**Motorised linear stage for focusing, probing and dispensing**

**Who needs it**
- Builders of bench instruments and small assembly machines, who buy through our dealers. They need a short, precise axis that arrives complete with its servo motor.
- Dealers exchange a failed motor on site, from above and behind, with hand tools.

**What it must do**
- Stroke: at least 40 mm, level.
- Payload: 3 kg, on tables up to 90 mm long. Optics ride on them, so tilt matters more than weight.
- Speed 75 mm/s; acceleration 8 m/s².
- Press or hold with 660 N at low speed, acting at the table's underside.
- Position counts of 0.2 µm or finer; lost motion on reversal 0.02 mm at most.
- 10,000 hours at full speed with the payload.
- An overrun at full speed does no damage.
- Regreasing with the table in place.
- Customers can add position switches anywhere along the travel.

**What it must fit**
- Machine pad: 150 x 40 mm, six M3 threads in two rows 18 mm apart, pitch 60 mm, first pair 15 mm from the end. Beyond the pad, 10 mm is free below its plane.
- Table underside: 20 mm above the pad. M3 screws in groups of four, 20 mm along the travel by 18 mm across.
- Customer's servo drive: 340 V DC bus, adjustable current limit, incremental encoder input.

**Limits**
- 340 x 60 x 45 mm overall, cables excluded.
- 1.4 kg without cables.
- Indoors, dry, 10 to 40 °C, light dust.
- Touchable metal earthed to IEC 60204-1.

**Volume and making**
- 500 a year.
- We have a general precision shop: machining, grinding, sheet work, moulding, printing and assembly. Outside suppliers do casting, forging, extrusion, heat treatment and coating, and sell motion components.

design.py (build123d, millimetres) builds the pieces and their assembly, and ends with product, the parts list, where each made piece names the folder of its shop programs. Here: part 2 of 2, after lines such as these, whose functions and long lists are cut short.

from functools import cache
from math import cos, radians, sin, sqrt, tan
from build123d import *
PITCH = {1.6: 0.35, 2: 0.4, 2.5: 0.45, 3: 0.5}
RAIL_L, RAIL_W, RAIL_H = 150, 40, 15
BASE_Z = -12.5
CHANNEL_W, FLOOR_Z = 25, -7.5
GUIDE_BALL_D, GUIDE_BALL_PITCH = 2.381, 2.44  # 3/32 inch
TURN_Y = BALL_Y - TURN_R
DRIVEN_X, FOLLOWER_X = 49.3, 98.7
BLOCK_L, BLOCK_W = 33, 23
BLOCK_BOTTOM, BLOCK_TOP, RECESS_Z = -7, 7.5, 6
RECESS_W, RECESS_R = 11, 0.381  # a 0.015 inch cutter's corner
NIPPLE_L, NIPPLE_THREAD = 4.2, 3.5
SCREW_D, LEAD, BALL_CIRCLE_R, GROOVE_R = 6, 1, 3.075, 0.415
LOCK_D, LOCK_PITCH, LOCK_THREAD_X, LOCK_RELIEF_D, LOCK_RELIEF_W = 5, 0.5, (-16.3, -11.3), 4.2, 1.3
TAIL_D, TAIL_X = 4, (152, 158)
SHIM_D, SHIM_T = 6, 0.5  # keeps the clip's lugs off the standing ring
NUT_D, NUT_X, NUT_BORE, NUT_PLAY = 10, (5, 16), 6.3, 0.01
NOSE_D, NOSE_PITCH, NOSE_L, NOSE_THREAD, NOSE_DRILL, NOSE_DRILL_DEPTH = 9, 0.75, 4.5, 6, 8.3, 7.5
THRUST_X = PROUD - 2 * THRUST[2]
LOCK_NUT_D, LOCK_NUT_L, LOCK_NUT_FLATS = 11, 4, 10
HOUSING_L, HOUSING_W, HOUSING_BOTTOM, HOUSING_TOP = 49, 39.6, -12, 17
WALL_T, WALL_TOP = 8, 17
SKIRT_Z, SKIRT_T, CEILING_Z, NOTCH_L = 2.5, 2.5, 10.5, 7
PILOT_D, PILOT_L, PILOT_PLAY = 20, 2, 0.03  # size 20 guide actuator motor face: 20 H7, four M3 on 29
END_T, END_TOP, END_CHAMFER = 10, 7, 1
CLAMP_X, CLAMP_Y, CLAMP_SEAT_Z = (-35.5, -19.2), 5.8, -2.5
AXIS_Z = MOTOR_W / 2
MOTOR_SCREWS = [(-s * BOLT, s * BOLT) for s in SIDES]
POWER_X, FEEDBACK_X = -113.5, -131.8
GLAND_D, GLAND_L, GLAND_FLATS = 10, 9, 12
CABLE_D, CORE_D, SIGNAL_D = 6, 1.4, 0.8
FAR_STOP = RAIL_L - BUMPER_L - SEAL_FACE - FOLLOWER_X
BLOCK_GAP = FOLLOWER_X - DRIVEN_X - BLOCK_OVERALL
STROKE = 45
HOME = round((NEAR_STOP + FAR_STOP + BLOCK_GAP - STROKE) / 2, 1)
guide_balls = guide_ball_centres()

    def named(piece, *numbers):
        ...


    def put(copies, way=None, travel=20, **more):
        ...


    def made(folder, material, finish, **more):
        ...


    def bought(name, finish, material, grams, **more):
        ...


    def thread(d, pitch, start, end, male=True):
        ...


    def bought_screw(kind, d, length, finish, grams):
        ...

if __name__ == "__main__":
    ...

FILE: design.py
    LEFT, RIGHT, NEAR, FAR, BELOW, ABOVE = [-1, 0, 0], [1, 0, 0], [0, -1, 0], [0, 1, 0], [0, 0, -1], [0, 0, 1]
    ON_AXIS = [0, 0, AXIS_Z]

    def balls(b, where, way, travel):
        """Puts those of block b's balls whose centres lie where, the one that goes deepest first."""
        chosen = sorted((c.dot(Vector(way)), n) for n, c in enumerate(guide_balls, b * len(guide_balls) + 1) if where(c))
        return [put(f"Guide ball-{n}", way, travel) for _, n in chosen]

    def block_steps(b, reach):
        """Fills and closes both circuits of block b. Each cap comes with its turns filled; each loaded row is laid in, raceway up, and gets its wire. reach: the way along the screw at each end."""
        block_ends = list(zip((2 * b + 1, 2 * b + 2), (LEFT, RIGHT), reach))
        steps = balls(b, lambda c: abs(c.X) < BLOCK_L / 2 and abs(c.Y) < TURN_Y, RIGHT, BLOCK_L + 3)
        for e, way, travel in block_ends:
            back = [-v for v in way]
            steps += [{"group": f"cap {e}", "steps": [put(f"End cap-{e}"), put(f"Port insert-{e}", way, 5), *balls(b, lambda c: c.X * way[0] >= BLOCK_L / 2, back, 6),
                                                      put(named("Return guide", 2 * e - 1, 2 * e), back, 5)]}, put(f"@cap {e}", way, travel)]
        for n, way in ((2 * b + 1, NEAR), (2 * b + 2, FAR)):
            steps += [*balls(b, lambda c: abs(c.X) < BLOCK_L / 2 and c.Y * way[1] > TURN_Y, way, 4), put(f"Ball retaining wire-{n}", way, 4)]
        for e, way, travel in block_ends:
            port = {1: "Grease nipple-1", 2: "Grease plug-1", 3: "Grease plug-2", 4: "Grease nipple-2"}[e]
            steps += [put(port, way, 8), put(f"End wiper-{e}", way, travel), put(f"Wiper plate-{e}", way, travel), put(named("End cap screw", 2 * e - 1, 2 * e), way, 12)]
        return steps + [put(f"Seal saddle-{b + 1}", ABOVE, 12), put(named("Saddle screw", 2 * b + 1, 2 * b + 2), ABOVE, 8)]

    def copies_in(steps):
        return [copy for step in steps for copy in (copies_in(step["steps"]) if "group" in step else step["put"]) if copy[0] != "@"]

    # The nut never leaves its screw: both go into the block drive end first, and the nut is tightened to 3 N m
    driven_steps = [put("Driven block-1"), put(["Ball nut-1", "Ball screw-1"], RIGHT, 95), put("Nut cover-1", ABOVE, 8), put(named("Nut cover screw", 1, 2), ABOVE, 8), *block_steps(0, (60, 100))]
    follower_steps = [put("Follower block-1"), *block_steps(1, (12, 12))]

    def cable(d, colour, *points):
        """A cable on the frame through (x, y, height above the floor); a fourth item gives its heading there."""
        return {"d": d, "finish": colour, "through": [["frame", list(p[:3]), *p[3:]] for p in points]}

    GLAND_Y, LYING = AXIS_Z + GLAND_L, CABLE_D / 2 + 0.6
    POWER_END, FEEDBACK_END = (45, -98.5, LYING), (20, -110.5, LYING)
    CORES = [("red", (-14, -109.5)), ("white", (-18, -107.5)), ("black", (-16, -111.5)), ("green", (-11, -114))]
    SIGNALS = [("red", (-32.5, -102)), ("black", (-34, -104.5)), ("brown", (-35.5, -105.5)), ("purple", (-37, -107.5)), ("green", (-34, -112)), ("white", (-36, -113.5)),
               ("blue", (-35, -115.5)), ("yellow", (-33, -120.5)), ("orange", (-32, -124)), ("pink", (-28, -125.5)), ("grey", (-26.5, -129)), ("#7fd0d0", (-25, -130.5))]
    MOTOR = "brushless servo motor size 16, 340 V 2.2 A, 0.25 N m, 5000 rpm, with 2000 line optical encoder, earthed case and two cables"
    BALL_SCREW = "ground ball screw 6 x 1, grade C5, backlash 0.01, nut 10 across with M9 x 0.75 nose, ends finished to order"
    THRUST_PAIR = "angular-contact ball bearing 5 x 13 x 4, matched back to back"
    LOW_PAN = "low pan head screw JCIS 10-70 No. 0"
    BLOCK_DATUMS = {"general": "ISO 2768-fH", "datums": [[RECESS_W, RECESS_W / 2 + 1, BLOCK_TOP], [0, BLOCK_W / 2, 0], [BLOCK_L / 2, 0, BLOCK_BOTTOM + 1]]}

    product = {
        "name": "Ball-screw linear actuator stage with servo motor",
        "yearly": 500,
        "pieces": {
            "Rail": made("rail", "steel C45", "ground steel"),
            "Driven block": made("driven_block", "case-hardening steel 16MnCr5", "ground steel"),
            "Follower block": made("follower_block", "case-hardening steel 16MnCr5", "ground steel"),
            "End cap": made("end_cap", "acetal (POM)", "black plastic"),
            "Return guide": made("return_guide", "acetal (POM)", "black plastic"),
            "Ball retaining wire": made("retaining_wire", "stainless spring steel 301", "stainless steel", flexible=True),
            "Nut cover": made("nut_cover", "steel DC01", "blackened steel"),
            "End wiper": made("end_wiper", "rubber NBR", "black rubber"),
            "Wiper plate": made("wiper_plate", "spring steel", "blackened steel"),
            "Seal saddle": made("seal_saddle", "stainless steel 304", "stainless steel"),
            "Side seal": made("side_seal", "rubber NBR", "black rubber"),
            "Spacer collar": made("spacer_collar", "steel C45", "blackened steel"),
            "Lock nut": made("lock_nut", "steel C45", "blackened steel", threads=[thread(LOCK_D, LOCK_PITCH, [0, 0, 0], [LOCK_NUT_L, 0, 0], False)]),
            "Bearing retainer": made("bearing_retainer", "spring steel", "steel"),
            "Bumper": made("bumper", "TPU", "black rubber"),
            "Motor-side housing": made("motor_housing", "aluminium 6061-T6", "black anodise"),
            "End housing": made("end_housing", "aluminium 6061-T6", "black anodise"),
            "Sensor rail": made("sensor_rail", "aluminium 6063-T6", "aluminium"),
            "Adapter plate": made("adapter_plate", "aluminium 6061-T6", "aluminium"),
            "Coupling guard": made("coupling_guard", "stainless steel 304", "stainless steel"),
            "Coupling lid": made("coupling_lid", "stainless steel 304", "stainless steel"),
            "Ball screw": bought(BALL_SCREW, "ground steel", "steel", 32, threads=[thread(LOCK_D, LOCK_PITCH, [LOCK_THREAD_X[0], 0, 0], [LOCK_THREAD_X[1], 0, 0])]),
            "Ball nut": bought(BALL_SCREW, "ground steel", "steel", 5, threads=[thread(NOSE_D, NOSE_PITCH, [NUT_X[0] - NOSE_PITCH, 0, 0], [NUT_X[0] - NOSE_L, 0, 0])]),
            # The motor is one catalogue unit of 420 g, an estimate; its inside isn't drawn
            "Motor case": bought(MOTOR, "black anodise", "aluminium", 400),
            "Motor shaft": bought(MOTOR, "stainless steel", "stainless steel", 12),
            "Motor rear cap": bought(MOTOR, "#f0c828 plastic", "PC-ABS V0", 6),
            "Motor label": bought(MOTOR, "#d5dadd plastic", "PET", 0.2),
            "Cable gland": bought(MOTOR, "black plastic", "PA6", 0.9),
            "Guide ball": {"bought": f"BALL {GUIDE_BALL_D}"},
            "Housing screw": {"bought": "ISO4762 M3x14", "finish": "zinc steel"},
            "End housing screw": {"bought": "ISO4762 M3x12", "finish": "zinc steel"},
            "Plate screw": {"bought": "ISO4762 M3x12"},
            "Motor screw": {"bought": "ISO4762 M2.5x14", "finish": "zinc steel"},
            "Guard screw": {"bought": "ISO4762 M2.5x5", "finish": "zinc steel"},
            "Lid screw": {"bought": "ISO4762 M2.5x5", "finish": "zinc steel"},
            "Coupling clamp screw": {"bought": "ISO4762 M2x6"},
            "Sensor rail screw": {"bought": "ISO10642 M2x4"},
            "Grease plug": {"bought": "ISO4026 M3x3", "finish": "blackened steel"},
            "Port insert": {"bought": "INSERT M3x3"},
            "Retainer screw": bought_screw("low socket head screw with thread lock DIN 7984", 3, 8, "zinc steel", 0.7),
            "End cap screw": bought_screw(LOW_PAN, 2, 8, "blackened steel", 0.2),
            "Saddle screw": bought_screw(LOW_PAN, 2, 3, "nickel", 0.1),
            "Nut cover screw": bought_screw(LOW_PAN, 1.6, 2.5, "nickel", 0.05),
            "Lock nut set screw": bought_screw("brass-tipped set screw", 2, 3, "blackened steel", 0.06),
            # Each bearing is one bought unit, listed as its two rings; its balls, cage and shields go with the outer
            "Support bearing outer ring": {"bought": "BEARING 684"},
            "Support bearing inner ring": {"bought": "BEARING 684"},
            "Thrust bearing outer ring": bought(THRUST_PAIR, "steel", "steel", 1.7),
            "Thrust bearing inner ring": bought(THRUST_PAIR, "steel", "steel", 0.8),
            "Support bearing shim": bought(f"shim ring {TAIL_D} x {SHIM_D} x {SHIM_T}", "steel", "steel", 0.06),
            "Support bearing clip": bought("retaining ring DIN 471 4 x 0.4", "blackened steel", "spring steel", 0.04, flexible=True),
            "Grease nipple": bought("grease nipple M3", "brass", "brass", 0.5, threads=[thread(3, PITCH[3], [0, 0, 0], [0, 0, -NIPPLE_THREAD])]),
            "Coupling": bought("clamping disc coupling 19 x 23, bores 6.35 and 4, 0.8 N m", "aluminium", "aluminium", 15,
                               threads=[thread(2, PITCH[2], [x, CLAMP_Y, 0.4], [x, CLAMP_Y, 5], False) for x in CLAMP_X]),
        },
        "bodies": {
            "frame": ["Rail-1"],
            "spindle": ["Ball screw-1", *named("Thrust bearing inner ring", 1, 2), "Spacer collar-1", "Lock nut-1", "Lock nut set screw-1", "Support bearing inner ring-1", "Support bearing shim-1",
                        "Support bearing clip-1", "Coupling-1", *named("Coupling clamp screw", 1, 2), "Motor shaft-1"],
            "driven block": [*(copy for copy in copies_in(driven_steps) if copy != "Ball screw-1"), *named("Side seal", 1, 2)],
            "follower block": [*copies_in(follower_steps), *named("Side seal", 3, 4)],
        },
        # The ball nut, the set screw, the grease plugs and the screws of end caps, saddles and nut cover go in with medium thread lock
        "joins": [
            *[[f"Port insert-{n}", f"End cap-{n}", "press"] for n in (1, 2, 3, 4)],  # knurled and set with heat
            *[[f"Ball retaining wire-{n}", f"End cap-{n + n % 2}", "snap"] for n in (1, 2, 3, 4)],  # hooked into one cap, then sprung over the other
            ["Bumper-1", "Bearing retainer-1", "press"], ["Bumper-2", "End housing-1", "press"],  # barbed stems
            *[[f"Side seal-{n}", f"Seal saddle-{(n + 1) // 2}", "glue"] for n in (1, 2, 3, 4)],
            # The journal under the pressed inner ring is ground to k5 and drawn at its nominal size
            ["Support bearing inner ring-1", "Ball screw-1", "press"], ["Support bearing clip-1", "Ball screw-1", "snap"],
            ["Coupling-1", "Ball screw-1", "clamp"], ["Coupling-1", "Motor shaft-1", "clamp"],
        ],
        # The stroke ends 0.45 short of each bumper; a stop from full speed takes 0.38. The follower isn't moved aside first: the driven block pushes it ahead
        "joints": [
            {"name": "slide", "type": "slide", "on": "frame", "moves": "driven block", "at": [DRIVEN_X, 0, AXIS_Z], "axis": RIGHT, "range": [HOME, HOME + STROKE], "after": {"follower": FAR_STOP}},
            {"name": "screw", "type": "hinge", "on": "frame", "moves": "spindle", "at": ON_AXIS, "axis": RIGHT},
            {"name": "follower", "type": "slide", "on": "frame", "moves": "follower block", "at": [FOLLOWER_X, 0, AXIS_Z], "axis": RIGHT, "range": [HOME - BLOCK_GAP, FAR_STOP], "after": {"slide": HOME}},
        ],
        "stops": [{"joint": "follower", "at": FAR_STOP, "between": ["Wiper plate-4", "Bumper-2"]}],
        "couples": [{"follows": "screw", "drive": "slide", "ratio": -360 / LEAD, "between": ["Ball screw-1", "Ball nut-1"], "unit": True}],
        # rated and peak are the thrusts at the drive's two current limits (0.12 and 0.21 N m, 1 mm lead, 90%), for pressing and holding at low speed.
        # They are no running load: the screw lasts a million turns at 660 N, and 20,000 hours at full speed under the 35 N that the payload asks at most.
        "drives": [{"joint": "slide", "by": ["Motor case-1", "Motor shaft-1"], "rated": 660, "peak": 1170, "speed": 83, "brake": False}],
        "tools": [{"on": "Driven block-1", "at": [DRIVEN_X, 0, AXIS_Z + BLOCK_TOP], "payload_kg": 3}],  # an estimate; level, so that no brake is needed
        # Supplies, both from the servo drive in the user's cabinet, whose stop circuit takes the torque off:
        #   motor bus, 340 V, held to 1.1 A lasting and 1.8 A peak (the motor bears 2.2 A): power cable (U, V, W, earth; 0.5 mm2) -> the motor's windings and case
        #   encoder, 5 V, 0.15 A: feedback cable (A, /A, B, /B, Z, /Z, U, V, W, 5 V, 0 V, screen) -> the motor's encoder
        # Both cables come with the motor, gripped and connected inside it. The drive holds the fuses and the motor's I2t limit.
        # The earth goes on from the motor's case through the bare joint faces to the plate, the housing and the rail.
        # There is no brake, fan or limit switch, and no cable moves with the blocks.
        "cables": [
            cable(CABLE_D, "black rubber", (FEEDBACK_X, AXIS_Z, AXIS_Z, FAR), (FEEDBACK_X, GLAND_Y, AXIS_Z, FAR), (-114, 44.5, 19), (-71, 46, 17.5), (-30, 48, 15), (4, 50, 13), (38, 49, 11), (77, 48, 8),
                  (115, 47, LYING), (141, 42, LYING), (162, 27, LYING), (169, 5, LYING), (166, -17, LYING), (155, -37, LYING), (134, -61, LYING), (106, -83, LYING), (80, -96.5, LYING), (56, -103.5, LYING), (39, -107, LYING)),
            cable(CABLE_D + 1.2, "black plastic", (39, -107, LYING), FEEDBACK_END),
            cable(CABLE_D, "black rubber", (POWER_X, AXIS_Z, AXIS_Z, FAR), (POWER_X, GLAND_Y, AXIS_Z, FAR), (-104, 40, 12), (-83, 38, 4.5), (-56, 35, LYING), (-19, 40, LYING), (12, 46, LYING), (44, 52, LYING), (88, 56, LYING),
                  (124, 56.5, LYING), (148, 53, LYING), (162, 40, 8), (167.5, 19, 11), (167, -2, 11), (163, -22.5, 10.5), (139, -47, 6), (115, -67, LYING), (90, -82.5, LYING), (69, -91.5, LYING)),
            cable(CABLE_D + 1, "black plastic", (69, -91.5, LYING), POWER_END),
            *[cable(CORE_D, f"{colour} plastic", (POWER_END[0], POWER_END[1] + 2.1 - CORE_D * k, LYING), (14, -102 - 1.5 * k, 4), (x, y, 3)) for k, (colour, (x, y)) in enumerate(CORES)],
            *[cable(SIGNAL_D, f"{colour} plastic", (FEEDBACK_END[0], FEEDBACK_END[1] + 2 - SIGNAL_D * (k // 2), 2.5 + k % 2), (-10, -111 - 1.1 * k, 1.2), (x, y, 1.2)) for k, (colour, (x, y)) in enumerate(SIGNALS)],
        ],
        "order": [
            put("Rail-1"),
            {"group": "follower", "steps": follower_steps},
            {"group": "carriages", "steps": [*driven_steps, put("@follower", RIGHT, 90)]},
            put("@carriages", LEFT, 165),
            put(named("Side seal", 1, 3), NEAR, 10), put(named("Side seal", 2, 4), FAR, 10),
            {"group": "thrust end", "steps": [
                put("Motor-side housing-1"),
                *[put([f"Thrust bearing outer ring-{n}", f"Thrust bearing inner ring-{n}"], RIGHT, 12) for n in (1, 2)],
                put("Bearing retainer-1", RIGHT, 8), put(named("Retainer screw", 1, 2), RIGHT, 12), put("Bumper-1", RIGHT, 8)]},
            put("@thrust end", LEFT, 40),
            put("Spacer collar-1", LEFT, 50), put("Lock nut-1", LEFT, 45), put("Lock nut set screw-1", ABOVE, 18),
            # With the driven block run up to this end, the ball screw centres the housing; its screws are fed from the open underside and driven through the flange
            *[put(f"Housing screw-{n}", path=[[-15, 0, 0], [0, 0, -20]]) for n in (1, 2, 3, 4)],
            {"group": "support end", "steps": [put("End housing-1"), put("Bumper-2", LEFT, 8)]},
            put("@support end", RIGHT, 20),
            put(["Support bearing outer ring-1", "Support bearing inner ring-1"], RIGHT, 12), put("Support bearing shim-1", RIGHT, 8), put("Support bearing clip-1", RIGHT, 8),
            # With both blocks run up to the far end, the ball screw centres that housing in the same way
            put(named("End housing screw", 1, 2, 3, 4), RIGHT, 16),
            put("Sensor rail-1", NEAR, 10), put(named("Sensor rail screw", 1, 2, 3), NEAR, 10),
            put("Coupling-1", LEFT, 40),
            put("Adapter plate-1", LEFT, 10), put(named("Plate screw", 1, 2, 3, 4), LEFT, 16),
            put(["Motor case-1", "Motor shaft-1", "Motor rear cap-1", "Motor label-1", *named("Cable gland", 1, 2)], LEFT, 32),
            # The motor's own rear stands behind its two screws; a ball-end driver reaches them along its rounded corners
            *[put(f"Motor screw-{n}", path=[[-15, 0, 0], [0, y, z]]) for n, (y, z) in enumerate(MOTOR_SCREWS, 1)],
            put(named("Coupling clamp screw", 1, 2), BELOW, 14),
            put("Coupling guard-1", BELOW, 40), put(named("Guard screw", 1, 2), BELOW, 12),
            put("Coupling lid-1", ABOVE, 12), put(named("Lid screw", 1, 2), ABOVE, 12),
        ],
        "show": [{"move": {"slide": HOME}, "seconds": 1}, {"move": {"slide": BLOCK_GAP}, "seconds": 1, "steady": True},
                 {"move": {"slide": HOME + STROKE, "follower": HOME + STROKE - BLOCK_GAP}, "seconds": 1, "steady": True}, {"move": {"slide": HOME}, "seconds": 2}, {"move": {"slide": 0}, "seconds": 1}],
        # Both raceways of a piece are ground in one holding, parallel within 0.005 to the rail's base or the block's pads; the balls' grade takes up what is left
        "tolerances": {
            "Rail": {"general": "ISO 2768-fH", "datums": [[RAIL_L / 3, 0, BASE_Z], [RAIL_L / 3, RAIL_W / 2, FLOOR_Z - 2], [0, 0, FLOOR_Z - 2]],
                     "features": [{"at": [RAIL_L, 0, FLOOR_Z - 2], "place": 0.05}]},
            "Driven block": BLOCK_DATUMS | {"features": [{"at": [NUT_X[0] + 1, 0, -NUT_D / 2], "d": NUT_D, "size": "H6", "position": 0.02, "ra": 0.8}]},
            "Follower block": BLOCK_DATUMS,
            "Motor-side housing": {"general": "ISO 2768-mK", "datums": [[0, 0, CEILING_Z], [THRUST_X / 2, 0, 0], [-WALL_T / 2, 0, HOUSING_BOTTOM]],
                                   "features": [{"at": [THRUST_X / 2, 0, 0], "size": "H7", "ra": 0.8}, {"at": [PILOT_L - HOUSING_L, 0, 0], "size": "H7", "position": 0.05, "ra": 0.8}]},
            "End housing": {"general": "ISO 2768-mK", "datums": [[0, 0, HOUSING_BOTTOM + 2], [END_T / 2, 0, 0], [END_T / 2, 0, HOUSING_BOTTOM]],
                            "features": [{"at": [END_T / 2, 0, 0], "size": "H7", "ra": 0.8}]},
        },
        "stands": False,
        "mounted": ["Rail-1"],
        # The size includes sensor rail and glands. The mass is an estimate, without the cables; volts and watts are the motor's.
        "spec": {"size": [301.5, 53.8, 40.8], "grams": 1220, "volts": 340, "watts": 130, "rpm": 5000,
                 "loads": [{"on": "Driven block-1", "newtons": 660, "way": RIGHT, "at": [DRIVEN_X, 0, AXIS_Z + BLOCK_TOP]}]},
    }
